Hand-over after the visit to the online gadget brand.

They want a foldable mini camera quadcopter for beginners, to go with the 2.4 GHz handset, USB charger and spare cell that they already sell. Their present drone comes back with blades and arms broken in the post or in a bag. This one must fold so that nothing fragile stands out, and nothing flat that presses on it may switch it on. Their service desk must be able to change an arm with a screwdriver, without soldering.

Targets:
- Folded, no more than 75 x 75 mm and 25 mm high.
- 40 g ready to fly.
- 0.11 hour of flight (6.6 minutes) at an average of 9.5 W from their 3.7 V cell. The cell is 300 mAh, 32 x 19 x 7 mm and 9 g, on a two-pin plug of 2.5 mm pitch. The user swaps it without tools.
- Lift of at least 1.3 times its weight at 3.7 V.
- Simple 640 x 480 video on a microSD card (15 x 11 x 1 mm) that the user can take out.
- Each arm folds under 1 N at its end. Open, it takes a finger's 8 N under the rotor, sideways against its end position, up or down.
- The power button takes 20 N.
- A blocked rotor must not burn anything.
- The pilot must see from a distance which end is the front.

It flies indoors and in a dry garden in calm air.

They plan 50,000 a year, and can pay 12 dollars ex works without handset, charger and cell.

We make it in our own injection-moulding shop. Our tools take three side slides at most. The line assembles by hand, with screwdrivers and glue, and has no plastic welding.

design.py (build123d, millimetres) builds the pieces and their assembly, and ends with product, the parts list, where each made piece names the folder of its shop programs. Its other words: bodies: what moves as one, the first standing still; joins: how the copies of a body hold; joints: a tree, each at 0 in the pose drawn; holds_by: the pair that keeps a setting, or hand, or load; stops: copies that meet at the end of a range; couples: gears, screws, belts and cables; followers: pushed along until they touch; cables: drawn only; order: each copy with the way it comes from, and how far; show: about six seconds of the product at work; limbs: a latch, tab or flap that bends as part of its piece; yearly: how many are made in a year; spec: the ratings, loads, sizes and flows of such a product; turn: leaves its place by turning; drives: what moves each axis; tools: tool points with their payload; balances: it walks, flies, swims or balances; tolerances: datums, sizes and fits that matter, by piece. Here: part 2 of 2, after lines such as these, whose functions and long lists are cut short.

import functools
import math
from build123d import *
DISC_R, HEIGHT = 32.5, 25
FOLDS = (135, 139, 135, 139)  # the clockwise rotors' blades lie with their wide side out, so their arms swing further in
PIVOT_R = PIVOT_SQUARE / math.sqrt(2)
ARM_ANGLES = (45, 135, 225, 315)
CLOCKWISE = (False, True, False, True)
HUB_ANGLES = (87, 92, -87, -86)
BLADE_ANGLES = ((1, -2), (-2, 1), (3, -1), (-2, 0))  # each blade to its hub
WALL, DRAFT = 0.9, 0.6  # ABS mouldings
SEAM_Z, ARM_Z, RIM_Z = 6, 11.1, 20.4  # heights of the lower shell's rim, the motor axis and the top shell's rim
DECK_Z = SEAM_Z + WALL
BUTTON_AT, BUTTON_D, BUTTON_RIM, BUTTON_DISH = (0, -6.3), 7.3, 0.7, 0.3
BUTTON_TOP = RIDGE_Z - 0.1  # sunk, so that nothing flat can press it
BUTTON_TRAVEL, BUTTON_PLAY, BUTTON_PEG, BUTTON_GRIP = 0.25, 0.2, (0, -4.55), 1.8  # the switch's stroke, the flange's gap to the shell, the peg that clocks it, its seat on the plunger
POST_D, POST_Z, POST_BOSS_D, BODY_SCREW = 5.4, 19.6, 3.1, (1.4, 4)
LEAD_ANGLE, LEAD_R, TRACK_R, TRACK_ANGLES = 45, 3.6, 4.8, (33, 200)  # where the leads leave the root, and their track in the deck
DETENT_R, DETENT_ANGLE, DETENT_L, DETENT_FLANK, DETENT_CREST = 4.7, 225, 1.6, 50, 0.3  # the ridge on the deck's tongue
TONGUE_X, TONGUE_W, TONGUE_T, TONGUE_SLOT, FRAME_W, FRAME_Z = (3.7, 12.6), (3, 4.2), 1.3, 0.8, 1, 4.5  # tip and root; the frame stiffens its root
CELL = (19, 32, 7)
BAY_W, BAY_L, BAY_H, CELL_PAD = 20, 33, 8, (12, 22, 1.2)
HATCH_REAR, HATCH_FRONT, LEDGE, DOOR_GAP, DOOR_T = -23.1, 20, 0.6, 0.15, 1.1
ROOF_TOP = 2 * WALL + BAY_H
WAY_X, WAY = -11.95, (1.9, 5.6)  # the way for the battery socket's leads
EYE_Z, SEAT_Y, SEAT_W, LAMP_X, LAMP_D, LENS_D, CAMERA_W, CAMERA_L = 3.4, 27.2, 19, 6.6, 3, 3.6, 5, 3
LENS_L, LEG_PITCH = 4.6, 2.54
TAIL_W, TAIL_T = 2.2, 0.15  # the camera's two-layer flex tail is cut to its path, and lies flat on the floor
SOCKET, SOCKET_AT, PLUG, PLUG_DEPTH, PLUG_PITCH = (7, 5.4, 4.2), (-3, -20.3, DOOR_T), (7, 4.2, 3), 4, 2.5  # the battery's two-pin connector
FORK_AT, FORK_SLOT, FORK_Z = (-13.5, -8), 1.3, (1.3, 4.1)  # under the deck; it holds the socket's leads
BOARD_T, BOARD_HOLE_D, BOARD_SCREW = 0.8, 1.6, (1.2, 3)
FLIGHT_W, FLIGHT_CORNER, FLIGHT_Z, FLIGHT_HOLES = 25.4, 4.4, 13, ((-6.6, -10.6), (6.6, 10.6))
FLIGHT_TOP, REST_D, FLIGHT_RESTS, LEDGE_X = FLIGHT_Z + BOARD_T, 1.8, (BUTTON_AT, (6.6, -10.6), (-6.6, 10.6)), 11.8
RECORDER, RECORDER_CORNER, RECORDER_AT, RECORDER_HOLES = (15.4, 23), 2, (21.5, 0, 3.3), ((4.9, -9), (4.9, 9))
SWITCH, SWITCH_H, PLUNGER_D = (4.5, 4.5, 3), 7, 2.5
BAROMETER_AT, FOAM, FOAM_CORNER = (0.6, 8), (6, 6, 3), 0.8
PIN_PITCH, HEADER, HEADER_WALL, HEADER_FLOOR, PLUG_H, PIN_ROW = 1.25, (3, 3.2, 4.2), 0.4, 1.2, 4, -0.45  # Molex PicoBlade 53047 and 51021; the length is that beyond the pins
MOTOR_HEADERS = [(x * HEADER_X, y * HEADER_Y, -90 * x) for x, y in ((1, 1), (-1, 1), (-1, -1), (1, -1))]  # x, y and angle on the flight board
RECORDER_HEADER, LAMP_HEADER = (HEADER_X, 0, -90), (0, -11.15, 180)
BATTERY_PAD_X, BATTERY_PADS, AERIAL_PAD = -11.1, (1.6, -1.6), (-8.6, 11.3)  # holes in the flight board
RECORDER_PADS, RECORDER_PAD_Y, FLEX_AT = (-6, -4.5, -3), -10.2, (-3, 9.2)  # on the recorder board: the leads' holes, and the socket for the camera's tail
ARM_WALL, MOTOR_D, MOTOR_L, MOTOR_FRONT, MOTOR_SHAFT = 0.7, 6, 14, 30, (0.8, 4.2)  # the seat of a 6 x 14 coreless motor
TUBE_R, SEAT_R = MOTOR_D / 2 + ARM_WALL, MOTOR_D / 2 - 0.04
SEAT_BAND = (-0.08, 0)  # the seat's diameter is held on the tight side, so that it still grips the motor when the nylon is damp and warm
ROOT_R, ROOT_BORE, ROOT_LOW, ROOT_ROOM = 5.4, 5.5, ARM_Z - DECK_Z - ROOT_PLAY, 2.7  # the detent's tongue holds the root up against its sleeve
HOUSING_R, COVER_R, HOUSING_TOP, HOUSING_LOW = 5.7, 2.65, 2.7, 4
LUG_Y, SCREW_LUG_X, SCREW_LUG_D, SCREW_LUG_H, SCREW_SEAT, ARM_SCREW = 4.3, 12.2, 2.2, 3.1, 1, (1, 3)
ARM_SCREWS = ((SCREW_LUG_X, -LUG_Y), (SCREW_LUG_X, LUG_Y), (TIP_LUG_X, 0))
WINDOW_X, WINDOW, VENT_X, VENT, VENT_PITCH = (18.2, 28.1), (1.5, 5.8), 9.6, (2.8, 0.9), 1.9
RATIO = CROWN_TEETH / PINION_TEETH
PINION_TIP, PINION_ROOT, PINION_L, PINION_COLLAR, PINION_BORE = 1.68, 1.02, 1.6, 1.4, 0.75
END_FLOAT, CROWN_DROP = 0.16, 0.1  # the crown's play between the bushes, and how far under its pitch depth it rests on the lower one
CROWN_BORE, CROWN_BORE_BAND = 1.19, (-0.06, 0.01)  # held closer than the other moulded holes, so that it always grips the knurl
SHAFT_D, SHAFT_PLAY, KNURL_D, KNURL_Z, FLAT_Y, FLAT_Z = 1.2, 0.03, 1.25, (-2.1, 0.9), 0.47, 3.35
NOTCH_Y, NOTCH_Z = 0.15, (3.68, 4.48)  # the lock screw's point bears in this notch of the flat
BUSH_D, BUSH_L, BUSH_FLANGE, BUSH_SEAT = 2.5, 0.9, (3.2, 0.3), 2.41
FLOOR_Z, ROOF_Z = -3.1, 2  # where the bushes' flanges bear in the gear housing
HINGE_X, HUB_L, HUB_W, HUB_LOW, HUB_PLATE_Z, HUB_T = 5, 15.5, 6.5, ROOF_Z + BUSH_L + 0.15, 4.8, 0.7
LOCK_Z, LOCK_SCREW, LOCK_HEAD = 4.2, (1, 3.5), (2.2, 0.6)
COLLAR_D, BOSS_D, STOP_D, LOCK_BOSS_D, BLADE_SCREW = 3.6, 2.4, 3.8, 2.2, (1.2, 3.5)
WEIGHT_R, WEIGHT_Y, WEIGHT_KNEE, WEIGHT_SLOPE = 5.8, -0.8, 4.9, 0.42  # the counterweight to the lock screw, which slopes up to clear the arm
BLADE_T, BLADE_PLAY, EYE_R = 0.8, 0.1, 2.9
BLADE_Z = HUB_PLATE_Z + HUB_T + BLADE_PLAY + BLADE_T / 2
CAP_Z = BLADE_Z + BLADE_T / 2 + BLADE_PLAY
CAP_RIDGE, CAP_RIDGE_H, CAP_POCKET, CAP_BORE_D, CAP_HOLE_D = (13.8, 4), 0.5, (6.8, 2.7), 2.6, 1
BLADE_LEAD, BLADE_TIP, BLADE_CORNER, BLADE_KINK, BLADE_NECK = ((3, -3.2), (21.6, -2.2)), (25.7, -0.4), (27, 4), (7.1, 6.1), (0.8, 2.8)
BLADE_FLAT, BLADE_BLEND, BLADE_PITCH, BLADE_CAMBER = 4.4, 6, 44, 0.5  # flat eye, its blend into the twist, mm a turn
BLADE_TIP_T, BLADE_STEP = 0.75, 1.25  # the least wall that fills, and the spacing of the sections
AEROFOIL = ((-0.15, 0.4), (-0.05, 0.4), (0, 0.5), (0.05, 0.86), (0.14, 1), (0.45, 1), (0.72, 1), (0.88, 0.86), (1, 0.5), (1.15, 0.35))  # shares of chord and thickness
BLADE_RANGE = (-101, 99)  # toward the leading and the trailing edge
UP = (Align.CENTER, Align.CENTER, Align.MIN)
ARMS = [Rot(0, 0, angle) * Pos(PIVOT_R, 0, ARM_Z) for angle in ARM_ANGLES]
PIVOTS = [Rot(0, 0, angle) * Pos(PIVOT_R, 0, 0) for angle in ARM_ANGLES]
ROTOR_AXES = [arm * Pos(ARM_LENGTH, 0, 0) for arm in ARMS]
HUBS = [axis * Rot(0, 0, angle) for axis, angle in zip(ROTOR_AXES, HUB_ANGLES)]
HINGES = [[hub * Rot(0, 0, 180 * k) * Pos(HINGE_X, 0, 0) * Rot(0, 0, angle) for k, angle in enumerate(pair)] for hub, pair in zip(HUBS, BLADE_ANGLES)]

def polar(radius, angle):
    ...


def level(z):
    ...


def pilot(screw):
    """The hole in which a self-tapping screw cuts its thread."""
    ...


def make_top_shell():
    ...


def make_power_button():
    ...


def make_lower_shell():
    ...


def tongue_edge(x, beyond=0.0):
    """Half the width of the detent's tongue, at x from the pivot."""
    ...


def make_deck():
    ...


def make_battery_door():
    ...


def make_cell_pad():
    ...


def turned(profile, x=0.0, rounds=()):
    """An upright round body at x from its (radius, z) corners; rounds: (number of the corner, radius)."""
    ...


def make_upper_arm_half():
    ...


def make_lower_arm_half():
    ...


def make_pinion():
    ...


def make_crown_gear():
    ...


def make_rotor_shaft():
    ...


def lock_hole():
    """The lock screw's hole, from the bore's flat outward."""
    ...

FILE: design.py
def make_hub():
    plate_top = HUB_PLATE_Z + HUB_T
    with BuildPart() as hub:
        with BuildSketch(level(HUB_PLATE_Z)):
            SlotOverall(HUB_L, HUB_W)
        extrude(amount=HUB_T)
        fillet(hub.edges().group_by(Axis.Z)[0], 0.25)
        # Collar, and the lock screw's boss, which ends with the plate and leaves the head clear
        with BuildSketch(level(HUB_PLATE_Z)):
            Circle(COLLAR_D / 2)
        extrude(amount=HUB_LOW - HUB_PLATE_Z)
        with BuildSketch(Plane.XZ):
            with Locations((0, LOCK_Z)):
                Circle(LOCK_BOSS_D / 2)
                Rectangle(LOCK_BOSS_D, plate_top - LOCK_Z, align=(Align.CENTER, Align.MIN))
        extrude(amount=-HUB_W / 2)
        # The counterweight to that screw and its boss, under the plate's other side
        with BuildSketch(level(HUB_LOW)):
            SlotOverall(HUB_L, HUB_W)
            with Locations((0, WEIGHT_Y)):
                Rectangle(HUB_L, HUB_W, align=(Align.CENTER, Align.MAX), mode=Mode.INTERSECT)
        weight = extrude(amount=plate_top - HUB_LOW, mode=Mode.PRIVATE)
        add(weight & turned([(0, HUB_LOW), (WEIGHT_KNEE, HUB_LOW), (WEIGHT_R, HUB_LOW + WEIGHT_SLOPE * (WEIGHT_R - WEIGHT_KNEE)), (WEIGHT_R, plate_top), (0, plate_top)]))
        # The blades turn on two bosses and fold against the one between them
        with BuildSketch(level(plate_top)):
            Circle(STOP_D / 2)
            with GridLocations(2 * HINGE_X, 0, 2, 1):
                Circle(BOSS_D / 2)
        extrude(amount=CAP_Z - plate_top)
        with BuildSketch(level(HUB_PLATE_Z)):
            with GridLocations(2 * HINGE_X, 0, 2, 1):
                Circle(BOSS_D / 2)
        extrude(amount=CAP_Z + HUB_T - BLADE_SCREW[1] - HUB_PLATE_Z)
        with BuildSketch():
            with GridLocations(2 * HINGE_X, 0, 2, 1):
                Circle(pilot(BLADE_SCREW) / 2)
        extrude(amount=CAP_Z, mode=Mode.SUBTRACT)
        # The bore has a flat, whose lower end seats on the shaft's shoulder
        bore = turned([(0, HUB_LOW), (SHAFT_D / 2 + 0.15, HUB_LOW), (SHAFT_D / 2, HUB_LOW + 0.15), (SHAFT_D / 2, CAP_Z), (0, CAP_Z)])
        add(bore - Solid.make_box(2, 1, CAP_Z, Plane((-1, FLAT_Y + SHAFT_PLAY / 2, FLAT_Z))), mode=Mode.SUBTRACT)
        add(lock_hole(), mode=Mode.SUBTRACT)
    return hub.part


def make_hub_cap():
    with BuildPart() as cap:
        with BuildSketch():
            SlotOverall(HUB_L, HUB_W)
        extrude(amount=HUB_T)
        fillet(cap.edges().group_by(Axis.Z)[-1], 0.45)
        with BuildSketch(level(HUB_T)):
            SlotOverall(*CAP_RIDGE)
        extrude(amount=CAP_RIDGE_H)
        fillet(cap.edges().group_by(Axis.Z)[-1], 0.2)
        with BuildSketch(level(HUB_T)):
            Rectangle(*CAP_POCKET)
            with GridLocations(2 * HINGE_X, 0, 2, 1):
                Circle(CAP_RIDGE[1] / 2 - 0.05, mode=Mode.SUBTRACT)
                Circle(CAP_BORE_D / 2)
        extrude(amount=CAP_RIDGE_H, mode=Mode.SUBTRACT)
        with BuildSketch():
            Circle(CAP_HOLE_D / 2)
            with GridLocations(2 * HINGE_X, 0, 2, 1):
                Circle(BLADE_SCREW[0] / 2 + 0.05)
        extrude(amount=HUB_T, mode=Mode.SUBTRACT)
    return cap.part


def blade_blend(x):
    """0 at the flat eye, 1 where the blade has its full twist and section."""
    t = min((x - BLADE_FLAT) / BLADE_BLEND, 1)
    return t * t * (3 - 2 * t)


def blade_mean(x, y):
    """The height of the blade's twisted, cambered mean surface."""
    neutral, slope = 2.7, BLADE_PITCH / (2 * math.pi * (x + HINGE_X))
    return blade_blend(x) * ((neutral - y) * slope + BLADE_CAMBER * (0.6 - ((y - 1.3) / 4.5) ** 2))


def blade_sheet(hand):
    """The aerofoil from which a blade's outline is cut, with a round nose and a thin tail. Hand 1 turns clockwise."""
    def along(a, b, x):
        return a[1] + (b[1] - a[1]) * (x - a[0]) / (b[0] - a[0])
    shares = [share for share, _ in AEROFOIL]
    with BuildPart() as sheet:
        for k in range(20):
            x = BLADE_FLAT + BLADE_STEP * k
            lead, trail = along(*BLADE_LEAD, x) + 0.05 * max(x - BLADE_LEAD[1][0], 0) ** 2, along(BLADE_KINK, BLADE_CORNER, x)
            thick = along((BLADE_FLAT, BLADE_T), (BLADE_CORNER[0], BLADE_TIP_T), x) * math.hypot(1, blade_mean(x, 2) - blade_mean(x, 3))
            rows = [(lead + share * (trail - lead), thick * (1 - blade_blend(x) * (1 - full))) for share, full in AEROFOIL]
            with BuildSketch(Plane.YZ.offset(x)):
                with BuildLine():
                    skins = [add(Edge.make_spline([Vector(hand * y, blade_mean(x, y) + way * t / 2) for y, t in rows], parameters=shares)) for way in (1, -1)]
                    for end in (0, 1):
                        Line(*[skin.edge() @ end for skin in skins])
                make_face()
        loft()
        with Locations((BLADE_FLAT, hand * 1.5, 0)):
            Box(BLADE_FLAT + EYE_R + 2, 14, BLADE_T, align=(Align.MAX, Align.CENTER, Align.CENTER))
    return sheet.part


def blade(hand):
    def at(point):
        return point[0], hand * point[1]
    with BuildPart() as part:
        with BuildSketch(level(-5)) as plan:
            with BuildLine():
                Line(at((0, -EYE_R)), at(BLADE_LEAD[0]))
                lead = Line(*map(at, BLADE_LEAD))
                Spline(at(BLADE_LEAD[-1]), at(BLADE_TIP), at(BLADE_CORNER), tangents=(lead % 1, at((0, 1))))
                Polyline(at(BLADE_CORNER), at(BLADE_KINK), at(BLADE_NECK), at((0, EYE_R)))
                ThreePointArc(at((0, EYE_R)), (-EYE_R, 0), at((0, -EYE_R)))
            make_face()
            for corner, radius in ((BLADE_CORNER, 0.8), (BLADE_KINK, 1)):
                fillet(plan.vertices().sort_by_distance((*at(corner), 0))[0], radius)
            Circle(BOSS_D / 2 + 0.1, mode=Mode.SUBTRACT)
        extrude(amount=10, dir=(0, 0, 1))
        add(blade_sheet(hand), mode=Mode.INTERSECT)
    return part.part


def make_orange_blade_cw():
    return blade(1)


def make_orange_blade_ccw():
    return blade(-1)


def make_black_blade_cw():
    return blade(1)


def make_black_blade_ccw():
    return blade(-1)


# ---------------------------------------------------------------- boards

def make_flight_board():
    with BuildPart() as board:
        with BuildSketch():
            RectangleRounded(FLIGHT_W, FLIGHT_W, FLIGHT_CORNER)
            with Locations(*FLIGHT_HOLES):
                Circle(BOARD_HOLE_D / 2, mode=Mode.SUBTRACT)
        extrude(amount=BOARD_T)
    return board.part


def make_recorder_board():
    with BuildPart() as board:
        with BuildSketch():
            RectangleRounded(*RECORDER, RECORDER_CORNER)
            with Locations(*RECORDER_HOLES):
                Circle(BOARD_HOLE_D / 2, mode=Mode.SUBTRACT)
        extrude(amount=BOARD_T)
    return board.part


def make_barometer_foam():
    """It is stuck to the deck. Its bare, open-cell face lies lightly on the barometer's port; it stops short of the board, and carries nothing."""
    with BuildPart() as foam:
        with BuildSketch():
            RectangleRounded(*FOAM[:2], FOAM_CORNER)
        extrude(amount=FOAM[2])
    return foam.part


# ---------------------------------------------------------------- bought

def tapping_screw(d, length, head=None):
    """Pan head with a cross recess; head: its diameter and height, if it is a thin one."""
    wide, high = head or (1.9 * d, 0.83 * d)
    with BuildPart() as screw:
        add(turned([(0, -length), (0.1 * d, -length), (d / 2, 0.8 * d - length), (d / 2, 0), (wide / 2, 0), (wide / 2, 0.84 * high), (0.3 * d, high), (0, high)], 0, [(5, 0.3 * high)]))
        with BuildSketch(Plane.XZ, mode=Mode.PRIVATE) as wing:
            Polygon((-0.55 * d, high), (-0.15 * d, high - 0.53 * d), (0.15 * d, high - 0.53 * d), (0.55 * d, high), align=None)
        with PolarLocations(0, 2, 35, 180):
            add(extrude(wing.sketch, amount=0.11 * d, both=True, mode=Mode.PRIVATE), mode=Mode.SUBTRACT)
    return screw.part


def make_motor_case():
    """Coreless motor, 6 x 14; its front face is at z = 0."""
    r, bore = MOTOR_D / 2, MOTOR_SHAFT[0] / 2 + 0.02
    return turned([(bore, 0), (r, 0), (r, 1 - MOTOR_L), (r - 0.1, 1 - MOTOR_L), (r - 0.1, -MOTOR_L), (0, -MOTOR_L), (0, 1 - MOTOR_L), (bore, 1 - MOTOR_L)], 0, [(1, 0.3)])


def make_motor_shaft():
    r, length = MOTOR_SHAFT[0] / 2, MOTOR_SHAFT[1]
    return turned([(0, 1.05 - MOTOR_L), (r, 1.05 - MOTOR_L), (r, length - 0.1), (r - 0.1, length), (0, length)])


def make_bush():
    """The flange bears at z = 0."""
    r, bore = BUSH_D / 2, SHAFT_D / 2
    return turned([(bore, -BUSH_L), (r - 0.1, -BUSH_L), (r, 0.15 - BUSH_L), (r, 0), (BUSH_FLANGE[0] / 2, 0), (BUSH_FLANGE[0] / 2, BUSH_FLANGE[1]), (bore, BUSH_FLANGE[1])])


def make_battery():
    with BuildPart() as cell:
        Box(*CELL, align=UP)
        fillet(cell.edges().filter_by(Axis.Y), 1.5)
    return cell.part


def make_battery_socket():
    with BuildPart() as socket:
        Box(*SOCKET, align=UP)
        with Locations((SOCKET[0] / 2, 0, SOCKET[2] / 2)):
            Box(2 * PLUG_DEPTH, PLUG[1] - 0.04, PLUG[2] - 0.04, mode=Mode.SUBTRACT)
            with Locations((0, 0, PLUG[2] / 2)):
                Box(2 * PLUG_DEPTH, 1, 0.6, mode=Mode.SUBTRACT)  # keyway
    return socket.part


def make_battery_plug():
    with BuildPart() as plug:
        Box(*PLUG, align=(Align.MIN, Align.CENTER, Align.CENTER))
        with Locations((0, 0, PLUG[2] / 2)):
            Box(PLUG[0], 0.9, 0.5, align=(Align.MIN, Align.CENTER, Align.CENTER))  # key
    return plug.part


def header_length(pins):
    return (pins - 1) * PIN_PITCH + HEADER[0]


def header(pins):
    """An upright shrouded socket on the flight board, with a keyway in one wall."""
    with BuildPart() as socket:
        Box(header_length(pins), *HEADER[1:], align=UP)
        with BuildSketch(level(HEADER_FLOOR)):
            Rectangle(header_length(pins) - 2 * HEADER_WALL - 0.04, HEADER[1] - 2 * HEADER_WALL - 0.04)
            Rectangle(1, HEADER[1], align=(Align.CENTER, Align.MAX))
        extrude(amount=HEADER[2], mode=Mode.SUBTRACT)
    return socket.part


def wire_plug(pins):
    """The crimped plug for that socket, with its key and a rim to pull it by."""
    with BuildPart() as plug:
        with BuildSketch(level(HEADER_FLOOR)):
            Rectangle(header_length(pins) - 2 * HEADER_WALL, HEADER[1] - 2 * HEADER_WALL)
            Rectangle(0.9, HEADER[1] / 2, align=(Align.CENTER, Align.MAX))
        extrude(amount=PLUG_H)
        chamfer(plug.edges().group_by(Axis.Z)[0], 0.15)
        with BuildSketch(level(HEADER_FLOOR + PLUG_H)):
            Rectangle(header_length(pins), HEADER[1] - 2 * HEADER_WALL)
        extrude(amount=-0.5)
    return plug.part


def make_motor_socket():
    return header(2)


def make_motor_plug():
    return wire_plug(2)


def make_recorder_socket():
    return header(3)


def make_recorder_plug():
    return wire_plug(3)


def make_lamp_socket():
    return header(4)


def make_lamp_plug():
    return wire_plug(4)


def make_camera():
    with BuildPart() as camera:
        Box(CAMERA_W, CAMERA_W, CAMERA_L, align=(Align.CENTER, Align.CENTER, Align.MAX))
        add(turned([(0, 0), (LENS_D / 2, 0), (LENS_D / 2, LENS_L), (1.3, LENS_L), (0.7, LENS_L - 0.4), (0, LENS_L - 0.25)]))
    return camera.part


def make_lamp():
    """T-1 LED with cropped legs; the flange bears at z = 0."""
    with BuildPart() as lamp:
        add(turned([(0, -1), (1.9, -1), (1.9, 0), (LAMP_D / 2, 0), (LAMP_D / 2, 4.2), (0, 4.2)], 0, [(4, 1.45)]))
        with Locations((0, 0, -1)):
            with GridLocations(0, LEG_PITCH, 1, 2):
                Box(0.5, 0.5, 0.7, align=(Align.CENTER, Align.CENTER, Align.MAX))
    return lamp.part


def make_switch_body():
    with BuildPart() as body:
        Box(*SWITCH, align=UP)
        with Locations((0, 0, SWITCH[2] - 0.5 - BUTTON_TRAVEL)):
            Cylinder(PLUNGER_D / 2 + 0.3, 0.3 + BUTTON_TRAVEL, align=UP, mode=Mode.SUBTRACT)
            Cylinder(PLUNGER_D / 2 + 0.04, SWITCH[2], align=UP, mode=Mode.SUBTRACT)
    return body.part


def make_switch_plunger():
    r, low = PLUNGER_D / 2, SWITCH[2] - 0.5
    return turned([(0, low), (r + 0.25, low), (r + 0.25, low + 0.3), (r, low + 0.3), (r, SWITCH_H - 0.15), (r - 0.15, SWITCH_H), (0, SWITCH_H)])


MOTORS = [arm * Pos(MOTOR_FRONT, 0, 0) * Rot(0, 90, 0) for arm in ARMS]
LAMPS = [Pos(x * LAMP_X, y * SEAT_Y, EYE_Z) * Rot(-90 * y, 0, 0) for x, y in ((1, 1), (-1, 1), (-1, -1), (1, -1))]
*MOTOR_SOCKETS, RECORDER_SOCKET, LAMP_SOCKET = (Pos(x, y, FLIGHT_TOP) * Rot(0, 0, angle) for x, y, angle in (*MOTOR_HEADERS, RECORDER_HEADER, LAMP_HEADER))
PLUG_AT = (SOCKET_AT[0] + SOCKET[0] / 2 - PLUG_DEPTH, SOCKET_AT[1], SOCKET_AT[2] + SOCKET[2] / 2)

if __name__ == "__main__":
    upper_half, lower_half, pinion, crown_gear, rotor_shaft = make_upper_arm_half(), make_lower_arm_half(), make_pinion(), make_crown_gear(), make_rotor_shaft()
    hub, hub_cap, cw_blade, ccw_blade = make_hub(), make_hub_cap(), make_orange_blade_cw(), make_orange_blade_ccw()
    motor_case, motor_shaft, bush, lamp, motor_socket, motor_plug = make_motor_case(), make_motor_shaft(), make_bush(), make_lamp(), make_motor_socket(), make_motor_plug()
    body_screw, board_screw, arm_screw, blade_screw = (tapping_screw(*size) for size in (BODY_SCREW, BOARD_SCREW, ARM_SCREW, BLADE_SCREW))
    lock_screw = tapping_screw(*LOCK_SCREW, LOCK_HEAD)
    flip = Rot(180, 0, 0)
    assembly = Compound(children=[
        Location() * make_lower_shell(),  # Lower shell-1
        Location() * make_deck(),  # Deck-1
        Location() * make_top_shell(),  # Top shell-1
        Location() * make_battery_door(),  # Battery door-1
        Pos(*BUTTON_AT) * make_power_button(),  # Power button-1
        *[pivot * Pos(0, 0, POST_Z - WALL) * flip * body_screw for pivot in PIVOTS],  # Body screw
        Pos(0, 0, FLIGHT_Z) * make_flight_board(),  # Flight board-1
        Pos(*BUTTON_AT, FLIGHT_TOP) * make_switch_body(),  # Switch body-1
        Pos(*BUTTON_AT, FLIGHT_TOP) * make_switch_plunger(),  # Switch plunger-1
        *[place * motor_socket for place in MOTOR_SOCKETS],  # Motor socket
        *[place * motor_plug for place in MOTOR_SOCKETS],  # Motor plug
        RECORDER_SOCKET * make_recorder_socket(),  # Recorder socket-1
        RECORDER_SOCKET * make_recorder_plug(),  # Recorder plug-1
        LAMP_SOCKET * make_lamp_socket(),  # Lamp socket-1
        LAMP_SOCKET * make_lamp_plug(),  # Lamp plug-1
        Pos(*BAROMETER_AT, ROOF_TOP) * make_barometer_foam(),  # Barometer foam-1
        Pos(*RECORDER_AT) * make_recorder_board(),  # Recorder board-1
        *[Pos(x, y, FLIGHT_TOP) * board_screw for x, y in FLIGHT_HOLES],  # Board screw
        *[Pos(*RECORDER_AT) * Pos(x, y, BOARD_T) * board_screw for x, y in RECORDER_HOLES],  # Board screw
        Pos(0, SEAT_Y, EYE_Z) * Rot(-90, 0, 0) * make_camera(),  # Camera-1
        *[place * lamp for place in LAMPS[:2]],  # Front LED
        *[place * lamp for place in LAMPS[2:]],  # Rear LED
        Pos(0, 0, DOOR_T) * make_battery(),  # Battery-1
        Pos(0, 0, WALL + BAY_H - CELL_PAD[2]) * make_cell_pad(),  # Cell pad-1
        Pos(*SOCKET_AT) * make_battery_socket(),  # Battery socket-1
        Pos(*PLUG_AT) * make_battery_plug(),  # Battery plug-1
        *[arm * lower_half for arm in ARMS],  # Lower arm half
        *[arm * upper_half for arm in ARMS],  # Upper arm half
        *[arm * Pos(x, y, -SCREW_SEAT) * flip * arm_screw for arm in ARMS for x, y in ARM_SCREWS],  # Arm screw
        *[place * motor_case for place in MOTORS],  # Motor case
        *[place * motor_shaft for place in MOTORS],  # Motor shaft
        *[place * Pos(0, 0, MOTOR_SHAFT[1] - PINION_L) * pinion for place in MOTORS],  # Pinion
        *[axis * seat * bush for axis in ROTOR_AXES for seat in (Pos(0, 0, FLOOR_Z), Pos(0, 0, ROOF_Z) * flip)],  # Bush
        *[axis * Pos(0, 0, -CROWN_DROP) * crown_gear for axis in ROTOR_AXES],  # Crown gear
        *[place * rotor_shaft for place in HUBS],  # Rotor shaft
        *[place * hub for place in HUBS],  # Hub
        *[place * Pos(0, LOCK_SCREW[1] + NOTCH_Y, LOCK_Z) * Rot(-90, 0, 0) * lock_screw for place in HUBS],  # Lock screw
        *[place * Pos(0, 0, CAP_Z) * hub_cap for place in HUBS],  # Hub cap
        *[place * Pos(x, 0, CAP_Z + HUB_T) * blade_screw for place in HUBS for x in (HINGE_X, -HINGE_X)],  # Blade screw
        *[hinge * Pos(0, 0, BLADE_Z) * ccw_blade for hinge in HINGES[0]],  # Orange blade CCW
        *[hinge * Pos(0, 0, BLADE_Z) * cw_blade for hinge in HINGES[1]],  # Orange blade CW
        *[hinge * Pos(0, 0, BLADE_Z) * ccw_blade for hinge in HINGES[2]],  # Black blade CCW
        *[hinge * Pos(0, 0, BLADE_Z) * cw_blade for hinge in HINGES[3]],  # Black blade CW
    ])


# ---------------------------------------------------------------- product

def spot(place, x=0.0, y=0.0, z=0.0):
    return [round(v, 3) for v in (place * Pos(x, y, z)).position]


def heading(place, x=0.0, y=0.0, z=0.0):
    return [round(b - a, 5) for a, b in zip((place * Pos(0, 0, 0)).position, (place * Pos(x, y, z)).position)]


Z, DOWN = [0, 0, 1], [0, 0, -1]
BLADE_NAMES = ("Orange blade CCW", "Orange blade CW", "Black blade CCW", "Black blade CW")
bodies, joins, joints, stops, couples, drives, arm_steps = {"frame": ["Lower shell-1"], "button": ["Power button-1", "Switch plunger-1"]}, [], [], [], [], [], []
limbs, followers, blades_in, spin = [], [], {}, {}

for k, n in enumerate((1, 2, 3, 4)):
    pair = (2 * n - 1, 2 * n)
    lower, upper, case, spindle = (f"{name}-{n}" for name in ("Lower arm half", "Upper arm half", "Motor case", "Motor shaft"))
    gear, crown, shaft, head = (f"{name}-{n}" for name in ("Pinion", "Crown gear", "Rotor shaft", "Hub"))
    bushes, blade_screws = ([f"{name}-{j}" for j in pair] for name in ("Bush", "Blade screw"))
    arm_screws = [f"Arm screw-{3 * k + j}" for j in (1, 2, 3)]
    blades, hand = [f"{BLADE_NAMES[k]}-{j}" for j in (1, 2)], 1 if CLOCKWISE[k] else -1
    along = heading(ARMS[k], 1)
    bodies[f"arm {n}"] = [lower, upper, case, *bushes, *arm_screws]
    bodies[f"motor {n}"] = [spindle, gear]
    bodies[f"rotor {n}"] = [shaft, crown, head, f"Hub cap-{n}", f"Lock screw-{n}", *blade_screws]
    # The shaft's flat drives the hub. The lock screw is a set screw: its point is driven home in the notch, takes up the bore's play and keeps the hub on.
    # The blade screws clamp the cap on its bosses, so the blades can't turn them, and their own thread grips them.
    # The motor is not pressed in: three screws draw the halves shut on it, 0.08 to 0.16 tight
    joins += [[case, lower, "press"], [case, upper, "press"], [bushes[0], lower, "press"], [bushes[1], upper, "press"], [gear, spindle, "press"], [crown, shaft, "press"]]
    folded = {}
    for j, name in enumerate(blades):
        joint = f"blade {n}{'ab'[j]}"
        bodies[joint] = [name]
        ends = sorted(hand * end - BLADE_ANGLES[k][j] for end in BLADE_RANGE)
        joints.append({"name": joint, "type": "hinge", "on": f"rotor {n}", "moves": joint, "at": spot(HINGES[k][j], z=BLADE_Z), "axis": Z, "range": ends, "holds_by": "load"})
        stops += [{"joint": joint, "at": end, "between": [name, head]} for end in ends]
        # Folded, both blades lie back along the arm; the one nearer the tower is tucked in a little further
        drawn = (HUB_ANGLES[k] + 180 * j + BLADE_ANGLES[k][j] + 180) % 360 - 180
        folded[joint] = (183 if drawn > 0 else -181) - drawn - (FOLDS[k] - FOLDS[0])
    blades_in.update(folded)
    joints += [
        {"name": f"fold {n}", "type": "hinge", "on": "frame", "moves": f"arm {n}", "at": spot(ARMS[k]), "axis": Z, "range": [0, FOLDS[k]], "after": folded,
         "holds_by": ["Deck-1", lower]},
        {"name": f"rotor {n}", "type": "hinge", "on": f"arm {n}", "moves": f"rotor {n}", "at": spot(ROTOR_AXES[k]), "axis": Z},
        {"name": f"motor {n}", "type": "hinge", "on": f"arm {n}", "moves": f"motor {n}", "at": spot(MOTORS[k]), "axis": along}]
    stops += [{"joint": f"fold {n}", "at": end, "between": [lower, stop]} for end, stop in ((0, "Lower shell-1"), (FOLDS[k], "Deck-1"))]
    tongue, root, wide = PIVOTS[k] * Rot(0, 0, DETENT_ANGLE), TONGUE_X[1] - TONGUE_SLOT / 2, tongue_edge(TONGUE_X[1], 0.05)
    corners = spot(tongue, TONGUE_X[0] - 0.2, -wide, DECK_Z - TONGUE_T - 0.1), spot(tongue, root, wide, DECK_Z + 1)
    limbs.append({"name": f"detent {n}", "of": "Deck-1", "box": [list(map(min, *corners)), list(map(max, *corners))], "at": spot(tongue, root, 0, DECK_Z - TONGUE_T / 2),
                  "axis": heading(tongue, y=-1), "range": [0, 6]})
    followers.append({"joint": f"detent {n}", "between": ["Deck-1", lower], "toward": -1})
    couples.append({"follows": f"motor {n}", "drive": f"rotor {n}", "ratio": -RATIO, "between": [gear, crown]})
    # The motor is ordered with a winding of 1.4 ohm: 0.63 mN m an ampere, 88% of it through the greased gear. The rotor hovers at 12,000 rpm on 0.64 mN m
    # and 0.52 A. With 0.1 ohm in the cell and 0.08 in each branch, the four lift 1.65 times the weight at 4.1 V, 1.45 at 3.7 V and 1.3 at 3.5 V
    drives.append({"joint": f"rotor {n}", "by": [case, spindle], "rated": 0.0007, "peak": 0.0033, "speed": 92000, "brake": False})
    spin[f"rotor {n}"] = -hand * 1440
    arm_steps += [
        {"group": f"shaft {n}", "steps": [{"put": [shaft]}, {"put": [crown], "from": DOWN, "travel": 8}]},
        {"group": f"motor {n}", "steps": [{"put": [case, spindle]}, {"put": [gear], "from": along, "travel": 6}]},
        {"group": f"upper half {n}", "steps": [{"put": [upper]}, {"put": [bushes[1]], "from": DOWN, "travel": 6}]},
        {"group": f"arm {n}", "steps": [
            {"put": [lower]}, {"put": [bushes[0]], "from": Z, "travel": 8}, {"put": [f"@shaft {n}"], "from": Z, "travel": 8},
            {"put": [f"@motor {n}"], "from": Z, "travel": 12}, {"put": [f"@upper half {n}"], "from": Z, "travel": 10}, {"put": arm_screws, "from": DOWN, "travel": 8},
            {"put": [head], "from": Z, "travel": 6}, {"put": [f"Lock screw-{n}"], "from": heading(HUBS[k], y=1), "travel": LOCK_SCREW[1]},
            {"put": blades, "from": Z, "travel": 5}, {"put": [f"Hub cap-{n}"], "from": Z, "travel": 5}, {"put": blade_screws, "from": Z, "travel": 6}]}]
joints.sort(key=lambda joint: ("fold", "rotor", "motor", "blade").index(joint["name"].split()[0]))
folds = {f"fold {n}": angle for n, angle in enumerate(FOLDS, 1)}


def lead(d, colour, *points):
    """A lead through (body, point, direction)."""
    return {"d": d, "finish": f"{colour} plastic", "through": [[body, [round(v, 2) for v in point], [round(v, 3) for v in Vector(*way).normalized()]] for body, point, way in points]}


def pin(socket, pins, k):
    """Where lead k leaves its plug."""
    return spot(socket, (k - (pins - 1) / 2) * PIN_PITCH, PIN_ROW, HEADER_FLOOR + PLUG_H)


def riser(k, radius, aside, end, arch, lean=0.0):
    """Up the tower's corner k, at this radius and so far aside of the diagonal. Above the flight board it leans in, and arches at this height into its plug."""
    *column, top = (spot(Rot(0, 0, ARM_ANGLES[k]), r, aside, z) for r, z in ((radius, SEAM_Z + 0.3), (radius, FLIGHT_TOP), (radius - lean, end[2] - 0.5)))
    way = Vector(end[0] - top[0], end[1] - top[1])
    crests = [Vector(*top[:2], arch) + way.normalized() * reach for reach in ((way.length / 2,) if way.length < 7.5 else (2.6, way.length - 2.2))]
    return [*[("frame", point, Z) for point in (*column, top)], *[("frame", crest, way) for crest in crests], ("frame", end, DOWN)]


# Supply rails
#   VBAT  3.7 V from the cell: 1.9 A in hover, 3.6 A in a climb, 10.8 A for a moment with all rotors blocked. 1.3 mm leads through plug and socket to J1;
#         it feeds the four motors. U1 reads the shunt R16 in the return, and shuts the motors off within 50 ms when they draw more than their throttle needs
#   VSW   3.7 V, 0.2 A, from VBAT through Q5, which the button latches on: regulator, LEDs and recorder board
#   +3V0  3.0 V, 40 mA, from U5: controller U1, gyro and accelerometer U2, receiver U3, barometer U4, all on the flight board
# Loads
#   Motors 1 to 4, 0.52 A each and 2.6 A stalled: MOSFETs Q1 to Q4 (5 A) with diodes D1 to D4, sockets J3 to J6, two 0.5 mm leads each
#   LEDs, 10 mA each, a front and a rear pair: MOSFET Q7, socket J7, two 0.4 mm leads a pair
#   Recorder board, 150 mA: supply, trigger and return from socket J2, three 0.5 mm leads; the camera by its flex tail, at 3.0 V
#   Aerial: 30 mm of wire on AE1. The emergency stop comes over it from the handset, and U1 then shuts Q1 to Q4 off
cables = []
for k, n in enumerate((1, 2, 3, 4)):
    arm, pivot, body = ARMS[k], PIVOTS[k], f"arm {n}"
    # The crown gear turns the hand round: a clockwise rotor takes an anticlockwise motor (white on plus, black), the others a clockwise one (red on plus, blue)
    for j, colour in enumerate(("white", "black") if CLOCKWISE[k] else ("red", "blue")):
        y, exit_angle = 0.3 - 0.6 * j, LEAD_ANGLE + 5 - 10 * j
        cables.append(lead(
            0.5, colour,
            (body, spot(arm, MOTOR_FRONT - MOTOR_L, 3 * y), heading(arm, -1)), (body, spot(arm, VENT_X, 2 * y, 1.5), heading(arm, -1)),
            (body, spot(arm, 5.2, 0.6 + y, 0.9), heading(arm, -1, 0.5, -0.3)), (body, spot(arm, *polar(LEAD_R, exit_angle), -2.2), DOWN),
            (body, spot(arm, *polar(LEAD_R, exit_angle), -ROOT_LOW), DOWN),
            ("frame", spot(pivot, *polar(4.2, 105), 2.5 + 2 * y), heading(pivot, *polar(1, 195))),
            ("frame", spot(pivot, -7.5, 1 - y, 4.4), heading(pivot, -1, -0.3, 0.2)), ("frame", spot(pivot, 19.4 - PIVOT_R, -y, 4.4), heading(pivot, -1)),
            *riser(k, 17.3, -y, pin(MOTOR_SOCKETS[k], 2, j), 20.9 + 0.6 * ((j + k) % 2), 0.2)))
for way, pair in ((1, 0), (-1, 2)):
    for j, colour in enumerate(("red", "black")):
        y, leg, x, z = way * (SEAT_Y - 1.5), EYE_Z + (0.5 - j) * LEG_PITCH, 12.2, 2.9 - 0.6 * j
        run = [(x, 21, z), (x - 0.4, -9.5, z)] if way > 0 else [(x, -22.8, z + 0.3), (x, -17, z + 0.3)]
        cables += [
            lead(0.4, colour, ("frame", (-LAMP_X, y, leg), (1, -max(way, 0), 0)), ("frame", (0, y - max(way, 0) * 2.7, leg), (1, 0, 0)), ("frame", (LAMP_X, y, leg), (1, max(way, 0), 0))),
            lead(0.4, colour, ("frame", (LAMP_X, y, leg), (1, 0, 0)), ("frame", (9, y, (leg + z) / 2), (1, 0, (z - leg) / 4)), *[("frame", point, (0, -way, 0)) for point in run],
                 *riser(3, 17 + 0.45 * (pair + j), -0.8, pin(LAMP_SOCKET, 4, pair + j), 20.5 + 0.4 * (pair + j), 1.3))]
for j, (x, colour) in enumerate(zip(RECORDER_PADS, ("red", "yellow", "black"))):
    pad, diagonal, radius = (RECORDER_AT[0] + x, RECORDER_PAD_Y, RECORDER_AT[2] + BOARD_T), Rot(0, 0, ARM_ANGLES[3]), 17.1 + 0.55 * j
    cables.append(lead(0.5, colour, ("frame", pad, (-1, -0.6, 0.5)), ("frame", spot(diagonal, radius + 0.2, 2.2, 4.7), heading(diagonal, -0.2, -1, 0.2)),
                       *riser(3, radius, 0.8, pin(RECORDER_SOCKET, 3, j), 21.9 - 0.5 * j, 1.1)))
for j, colour in enumerate(("red", "black")):
    x, y, z = PLUG_AT
    pin_y, fork_z, pad_y = y + PLUG_PITCH * (j - 0.5), FORK_Z[1] - FORK_SLOT * (1.55 - j), BATTERY_PADS[j]
    cables += [
        lead(1.3, colour, ("frame", (8.8 - 1.6 * j, -CELL[1] / 2, z), (0, -1, 0)), ("frame", (x + PLUG[0], pin_y, z), (-1, 0, 0))),
        lead(1.3, colour, ("frame", (SOCKET_AT[0] - SOCKET[0] / 2, pin_y, z), (-1, 0, 0)), ("frame", (-11, pin_y, z + 0.1), (-1, 0, 0)),
             ("frame", (-16.8 + 1.5 * j, -15.3, fork_z), (0.1, 1, 0)), *[("frame", (FORK_AT[0], FORK_AT[1] + v, fork_z), (0, 1, 0)) for v in (-0.7, 0.7)],
             *[("frame", (-12.4, pad_y - 4.5, fork_z), (0.2, 1, 0))] * (1 - j), ("frame", (WAY_X, pad_y, DECK_Z + 0.5), Z), ("frame", (WAY_X, pad_y, ROOF_TOP - 0.5), Z),
             ("frame", (BATTERY_PAD_X, pad_y, FLIGHT_Z), Z))]
flex_x, flex_y, tail_y, tail_z = RECORDER_AT[0] + FLEX_AT[0], RECORDER_AT[1] + FLEX_AT[1], SEAT_Y - CAMERA_L - TAIL_W / 2 - 0.3, WALL + TAIL_T
cables += [
    lead(TAIL_T, "#c07818", ("frame", (0, SEAT_Y - CAMERA_L, tail_z), (0, -1, 0)), ("frame", (1.4, tail_y, tail_z), (1, 0, 0)), ("frame", (flex_x - 3, tail_y, tail_z), (1, 0, 0)),
         ("frame", (flex_x, tail_y - 3, tail_z), (0, -1, 0)), ("frame", (flex_x, flex_y + 3, RECORDER_AT[2] - 0.5), (0, -1, 0)), ("frame", (flex_x, flex_y, RECORDER_AT[2] - 0.5), (0, -1, 0))),
    lead(0.5, "grey", ("frame", (*AERIAL_PAD, FLIGHT_TOP), Z), ("frame", (-5, 11.3, 19), (1, 0, 0)), ("frame", (2, 11.3, 19), (1, 0, 0)), ("frame", (5, 8, 19), (0, -1, 0)),
         ("frame", (5, -2, 19), (0, -1, 0)))]


def moulded(folder, material, finish):
    return {"folder": folder, "material": material, "finish": finish}


def tapping(size):
    return {"bought": "TAPPING {:g}x{:g}".format(*size), "finish": "nickel"}


def wire_connector(name, pins):
    kind = f"Molex PicoBlade, {pins} pins at {PIN_PITCH} mm, {2.5 if pins == 2 else 2} A"
    return {f"{name} {half}": {"bought": f"{kind}, {part}{pins:02}{end}", "material": "PA6", "finish": "white plastic", "grams": round(grams * (pins + 1), 2)}
            for half, part, end, grams in (("socket", "header 53047-", 10, 0.02), ("plug", "housing 51021-", "00", 0.015))}


SHELL, GLOSS, ORANGE = "#353535 plastic", "#1c1c1c plastic", "#ff6a1e plastic"
MOTOR = "coreless DC motor 6 x 14, 3.7 V, 55000 rpm, 1.4 ohm, 2.2 W"
TACTILE = "tactile switch C&K PTS647, 4.5 x 4.5 x 7, 2.5 N, 12 V 50 mA"
CONNECTOR = "two-pin battery connector with 1 mm banana contacts, 2.5 mm pitch, 9 A, 15 A for 10 s"
HEADERS = [*[f"Motor {{}}-{n}" for n in (1, 2, 3, 4)], "Recorder {}-1", "Lamp {}-1"]
SOCKETS, PLUGS = ([name.format(half) for name in HEADERS] for half in ("socket", "plug"))

product = {
    "name": "Folding pocket camera quadcopter",
    "yearly": 50000,
    "pieces": {
        "Top shell": moulded("top_shell", "ABS", SHELL),
        "Deck": moulded("deck", "ABS", GLOSS),
        "Lower shell": moulded("lower_shell", "ABS", SHELL),
        "Battery door": moulded("battery_door", "ABS", SHELL),
        "Power button": moulded("power_button", "ABS", "#ff7442 plastic"),
        "Upper arm half": moulded("upper_arm_half", "PA6", GLOSS),
        "Lower arm half": moulded("lower_arm_half", "PA6", GLOSS),
        "Pinion": moulded("pinion", "PA6", "white plastic"),  # nylon on acetal wears less than acetal on itself
        "Crown gear": moulded("crown_gear", "acetal (POM)", "white plastic"),
        "Hub": moulded("hub", "acetal (POM)", GLOSS),  # it takes up no water, so it keeps its balance and its grip on the screws
        "Hub cap": moulded("hub_cap", "PA6", "#484848 plastic"),
        "Orange blade CW": moulded("blade_cw", "PP", ORANGE),
        "Orange blade CCW": moulded("blade_ccw", "PP", ORANGE),
        "Black blade CW": moulded("blade_cw", "PP", SHELL),
        "Black blade CCW": moulded("blade_ccw", "PP", SHELL),
        "Rotor shaft": {"folder": "rotor_shaft", "material": "stainless steel 304", "finish": "stainless steel"},
        "Flight board": {"folder": "flight_board", "material": "FR4", "finish": "green"},
        "Recorder board": {"folder": "recorder_board", "material": "FR4", "finish": "green"},
        "Barometer foam": {"folder": "barometer_foam", "material": "foam", "finish": "black foam"},
        "Cell pad": {"folder": "cell_pad", "material": "foam", "finish": "black foam"},
        "Motor case": {"bought": MOTOR, "material": "steel", "finish": "nickel", "grams": 1.62},
        "Motor shaft": {"bought": MOTOR, "material": "steel", "finish": "stainless steel", "grams": 0.08},
        "Bush": {"bought": "flanged oil-filled sintered bronze bush 1.2 x 2.5 x 1.2", "material": "sintered bronze", "finish": "bronze", "grams": 0.04},
        "Battery": {"bought": "lithium-polymer cell 3.7 V 300 mAh 25C, 50C in bursts, 32 x 19 x 7, with protection board", "finish": "aluminium", "grams": 9},
        "Battery socket": {"bought": CONNECTOR + ", socket", "material": "PA6", "finish": "white plastic", "grams": 0.25},
        "Battery plug": {"bought": CONNECTOR + ", plug", "material": "PA6", "finish": "white plastic", "grams": 0.15},
        **wire_connector("Motor", 2),
        **wire_connector("Recorder", 3),
        **wire_connector("Lamp", 4),
        "Camera": {"bought": "CMOS camera module GC0308, 640 x 480, 3 V 0.07 W, with lens and 17-way flex tail", "finish": "black plastic", "grams": 0.25},
        "Front LED": {"bought": "white T-1 LED, 3 V 10 mA", "finish": "clear", "grams": 0.07},
        "Rear LED": {"bought": "red T-1 LED, 2 V 10 mA", "finish": "#d02020 plastic", "grams": 0.07},
        "Switch body": {"bought": TACTILE, "finish": "stainless steel", "grams": 0.12},
        "Switch plunger": {"bought": TACTILE, "finish": "black plastic", "grams": 0.03},
        "Body screw": tapping(BODY_SCREW),
        "Board screw": tapping(BOARD_SCREW),
        "Arm screw": tapping(ARM_SCREW),
        "Blade screw": tapping(BLADE_SCREW),
        "Lock screw": {"bought": "thin-head tapping screw {:g} x {:g}".format(*LOCK_SCREW), "material": "steel", "finish": "nickel", "grams": 0.034,
                       "threads": [{"male": True, "d": LOCK_SCREW[0], "pitch": -0.25, "from": [0, 0, 0], "to": [0, 0, -LOCK_SCREW[1]]}]},
    },
    "bodies": bodies,
    "joins": [*joins, ["Battery door-1", "Lower shell-1", "snap"], ["Power button-1", "Switch plunger-1", "press"], ["Battery plug-1", "Battery socket-1", "press"],
              *[[name, "Flight board-1", "solder"] for name in ("Switch body-1", *SOCKETS)], *[[plug, socket, "press"] for plug, socket in zip(PLUGS, SOCKETS)],
              *[[name, "Deck-1", "glue"] for name in ("Barometer foam-1", "Cell pad-1")],
              *[[name, "Lower shell-1", "glue"] for name in ("Camera-1", "Front LED-1", "Front LED-2", "Rear LED-1", "Rear LED-2")]],
    "joints": [*joints, {"name": "button", "type": "slide", "on": "frame", "moves": "button", "at": [*BUTTON_AT, BUTTON_TOP], "axis": DOWN, "range": [0, BUTTON_TRAVEL],
                         "holds_by": ["Switch plunger-1", "Switch body-1"]}],
    "stops": [*stops, *[{"joint": "button", "at": end, "between": ["Switch plunger-1", "Switch body-1"]} for end in (0, BUTTON_TRAVEL)]],
    "tolerances": {"Crown gear": {"features": [{"at": [0, 0, 0], "d": CROWN_BORE, "size": list(CROWN_BORE_BAND)}]},
                   **{half: {"features": [{"at": [MOTOR_FRONT - MOTOR_L / 2, 0, 0], "d": 2 * SEAT_R, "size": list(SEAT_BAND)}]} for half in ("Upper arm half", "Lower arm half")}},
    "couples": couples,
    "limbs": limbs,
    "followers": followers,
    "drives": drives,
    "tools": [{"on": "Camera-1", "at": [0, SEAT_Y + LENS_L, EYE_Z], "payload_kg": 0}],
    "balances": True,
    "cables": cables,
    "order": [
        *arm_steps,
        {"group": "flight board", "steps": [{"put": ["Flight board-1"]}, {"put": ["Switch body-1", "Switch plunger-1"], "from": Z, "travel": 5},
                                            {"put": SOCKETS, "from": Z, "travel": 5}]},
        # The battery socket's leads are pushed up through the loose deck, soldered to the board on the bench, drawn back with it and glued into the fork
        {"group": "deck", "steps": [{"put": ["Deck-1"]}, {"put": ["Cell pad-1"], "from": DOWN, "travel": 10}, {"put": ["Barometer foam-1"], "from": Z, "travel": 12},
                                    {"put": ["@flight board"], "from": Z, "travel": 10}, {"put": ["Board screw-1", "Board screw-2"], "from": Z, "travel": 12}]},
        # Lamps and recorder come with their looms and plugs; the camera's tail is locked into its socket before that board goes in
        {"put": ["Lower shell-1"]},
        {"put": ["Camera-1"], "path": [[0, -1.6, 0], [0, 0, 20]]},
        {"put": ["Front LED-1", "Front LED-2"], "path": [[0, -1.3, 0], [0, 0, 20]]},
        {"put": ["Rear LED-1", "Rear LED-2"], "path": [[0, 1.3, 0], [0, 0, 20]]},
        {"put": ["Recorder board-1"], "path": [[-2.75, 0, 0], [0, 0, 20]]},
        {"put": ["Board screw-3", "Board screw-4"], "from": Z, "travel": 20},
        # Their two plugs are passed up through the window as the deck comes down, and the battery socket hangs out of the hatch
        {"put": ["@deck"], "from": Z, "travel": 20},
        # Each motor's leads drop from above into track, slit and corner slot; all plugs go in from above, and an arm is changed with only the top shell off
        *[{"put": [f"@arm {n}"], "from": Z, "travel": 20} for n in (1, 2, 3, 4)],
        {"put": PLUGS, "from": Z, "travel": 8},
        {"put": ["Power button-1"], "from": Z, "travel": 5},
        {"put": ["Top shell-1"], "from": Z, "travel": 12},
        {"put": [f"Body screw-{n}" for n in (1, 2, 3, 4)], "from": DOWN, "travel": 25},
        {"put": ["Battery-1"], "from": DOWN, "travel": 12},
        # The socket hangs out of the hatch on its leads; it is plugged there and tucked in behind the cell
        {"group": "connector", "steps": [{"put": ["Battery socket-1"]}, {"put": ["Battery plug-1"], "from": [1, 0, 0], "travel": PLUG_DEPTH + 1}]},
        {"put": ["@connector"], "from": DOWN, "travel": 10},
        {"put": ["Battery door-1"], "turn": {"at": [0, HATCH_REAR - LEDGE, WALL], "axis": [1, 0, 0], "angle": -13}, "path": [[0, 2, -0.35], [0, 0, -10]]},
    ],
    "show": [
        {"move": {"button": BUTTON_TRAVEL}, "seconds": 0.2},
        {"move": {"button": 0}, "light": True, "seconds": 0.2},
        {"move": spin, "seconds": 2.2, "steady": True},
        {"move": blades_in, "seconds": 0.6},
        {"move": folds, "seconds": 1.2},
        {"move": dict.fromkeys(folds, 0), "seconds": 1.2},
        {"move": dict.fromkeys(blades_in, 0), "seconds": 0.5},
    ],
    # A rotor lifts up to 0.2 N on a fresh cell. An arm folds under 1 N at its end; a finger puts 8 N there against the open stop, or up or down
    "spec": {"grams": 40, "size": [None, None, HEIGHT], "volts": 3.7, "watts": 9.5, "run_hours": 0.11,
             "loads": [{"on": "Hub-1", "newtons": 0.2, "way": Z}, *[{"joint": fold, "newtons": 1} for fold in folds],
                       *[{"on": "Lower arm half-1", "newtons": 8, "way": way, "at": spot(ROTOR_AXES[0], z=-HOUSING_LOW)} for way in (heading(ARMS[0], y=-1), Z, DOWN)],
                       {"joint": "button", "newtons": 20}]},
}
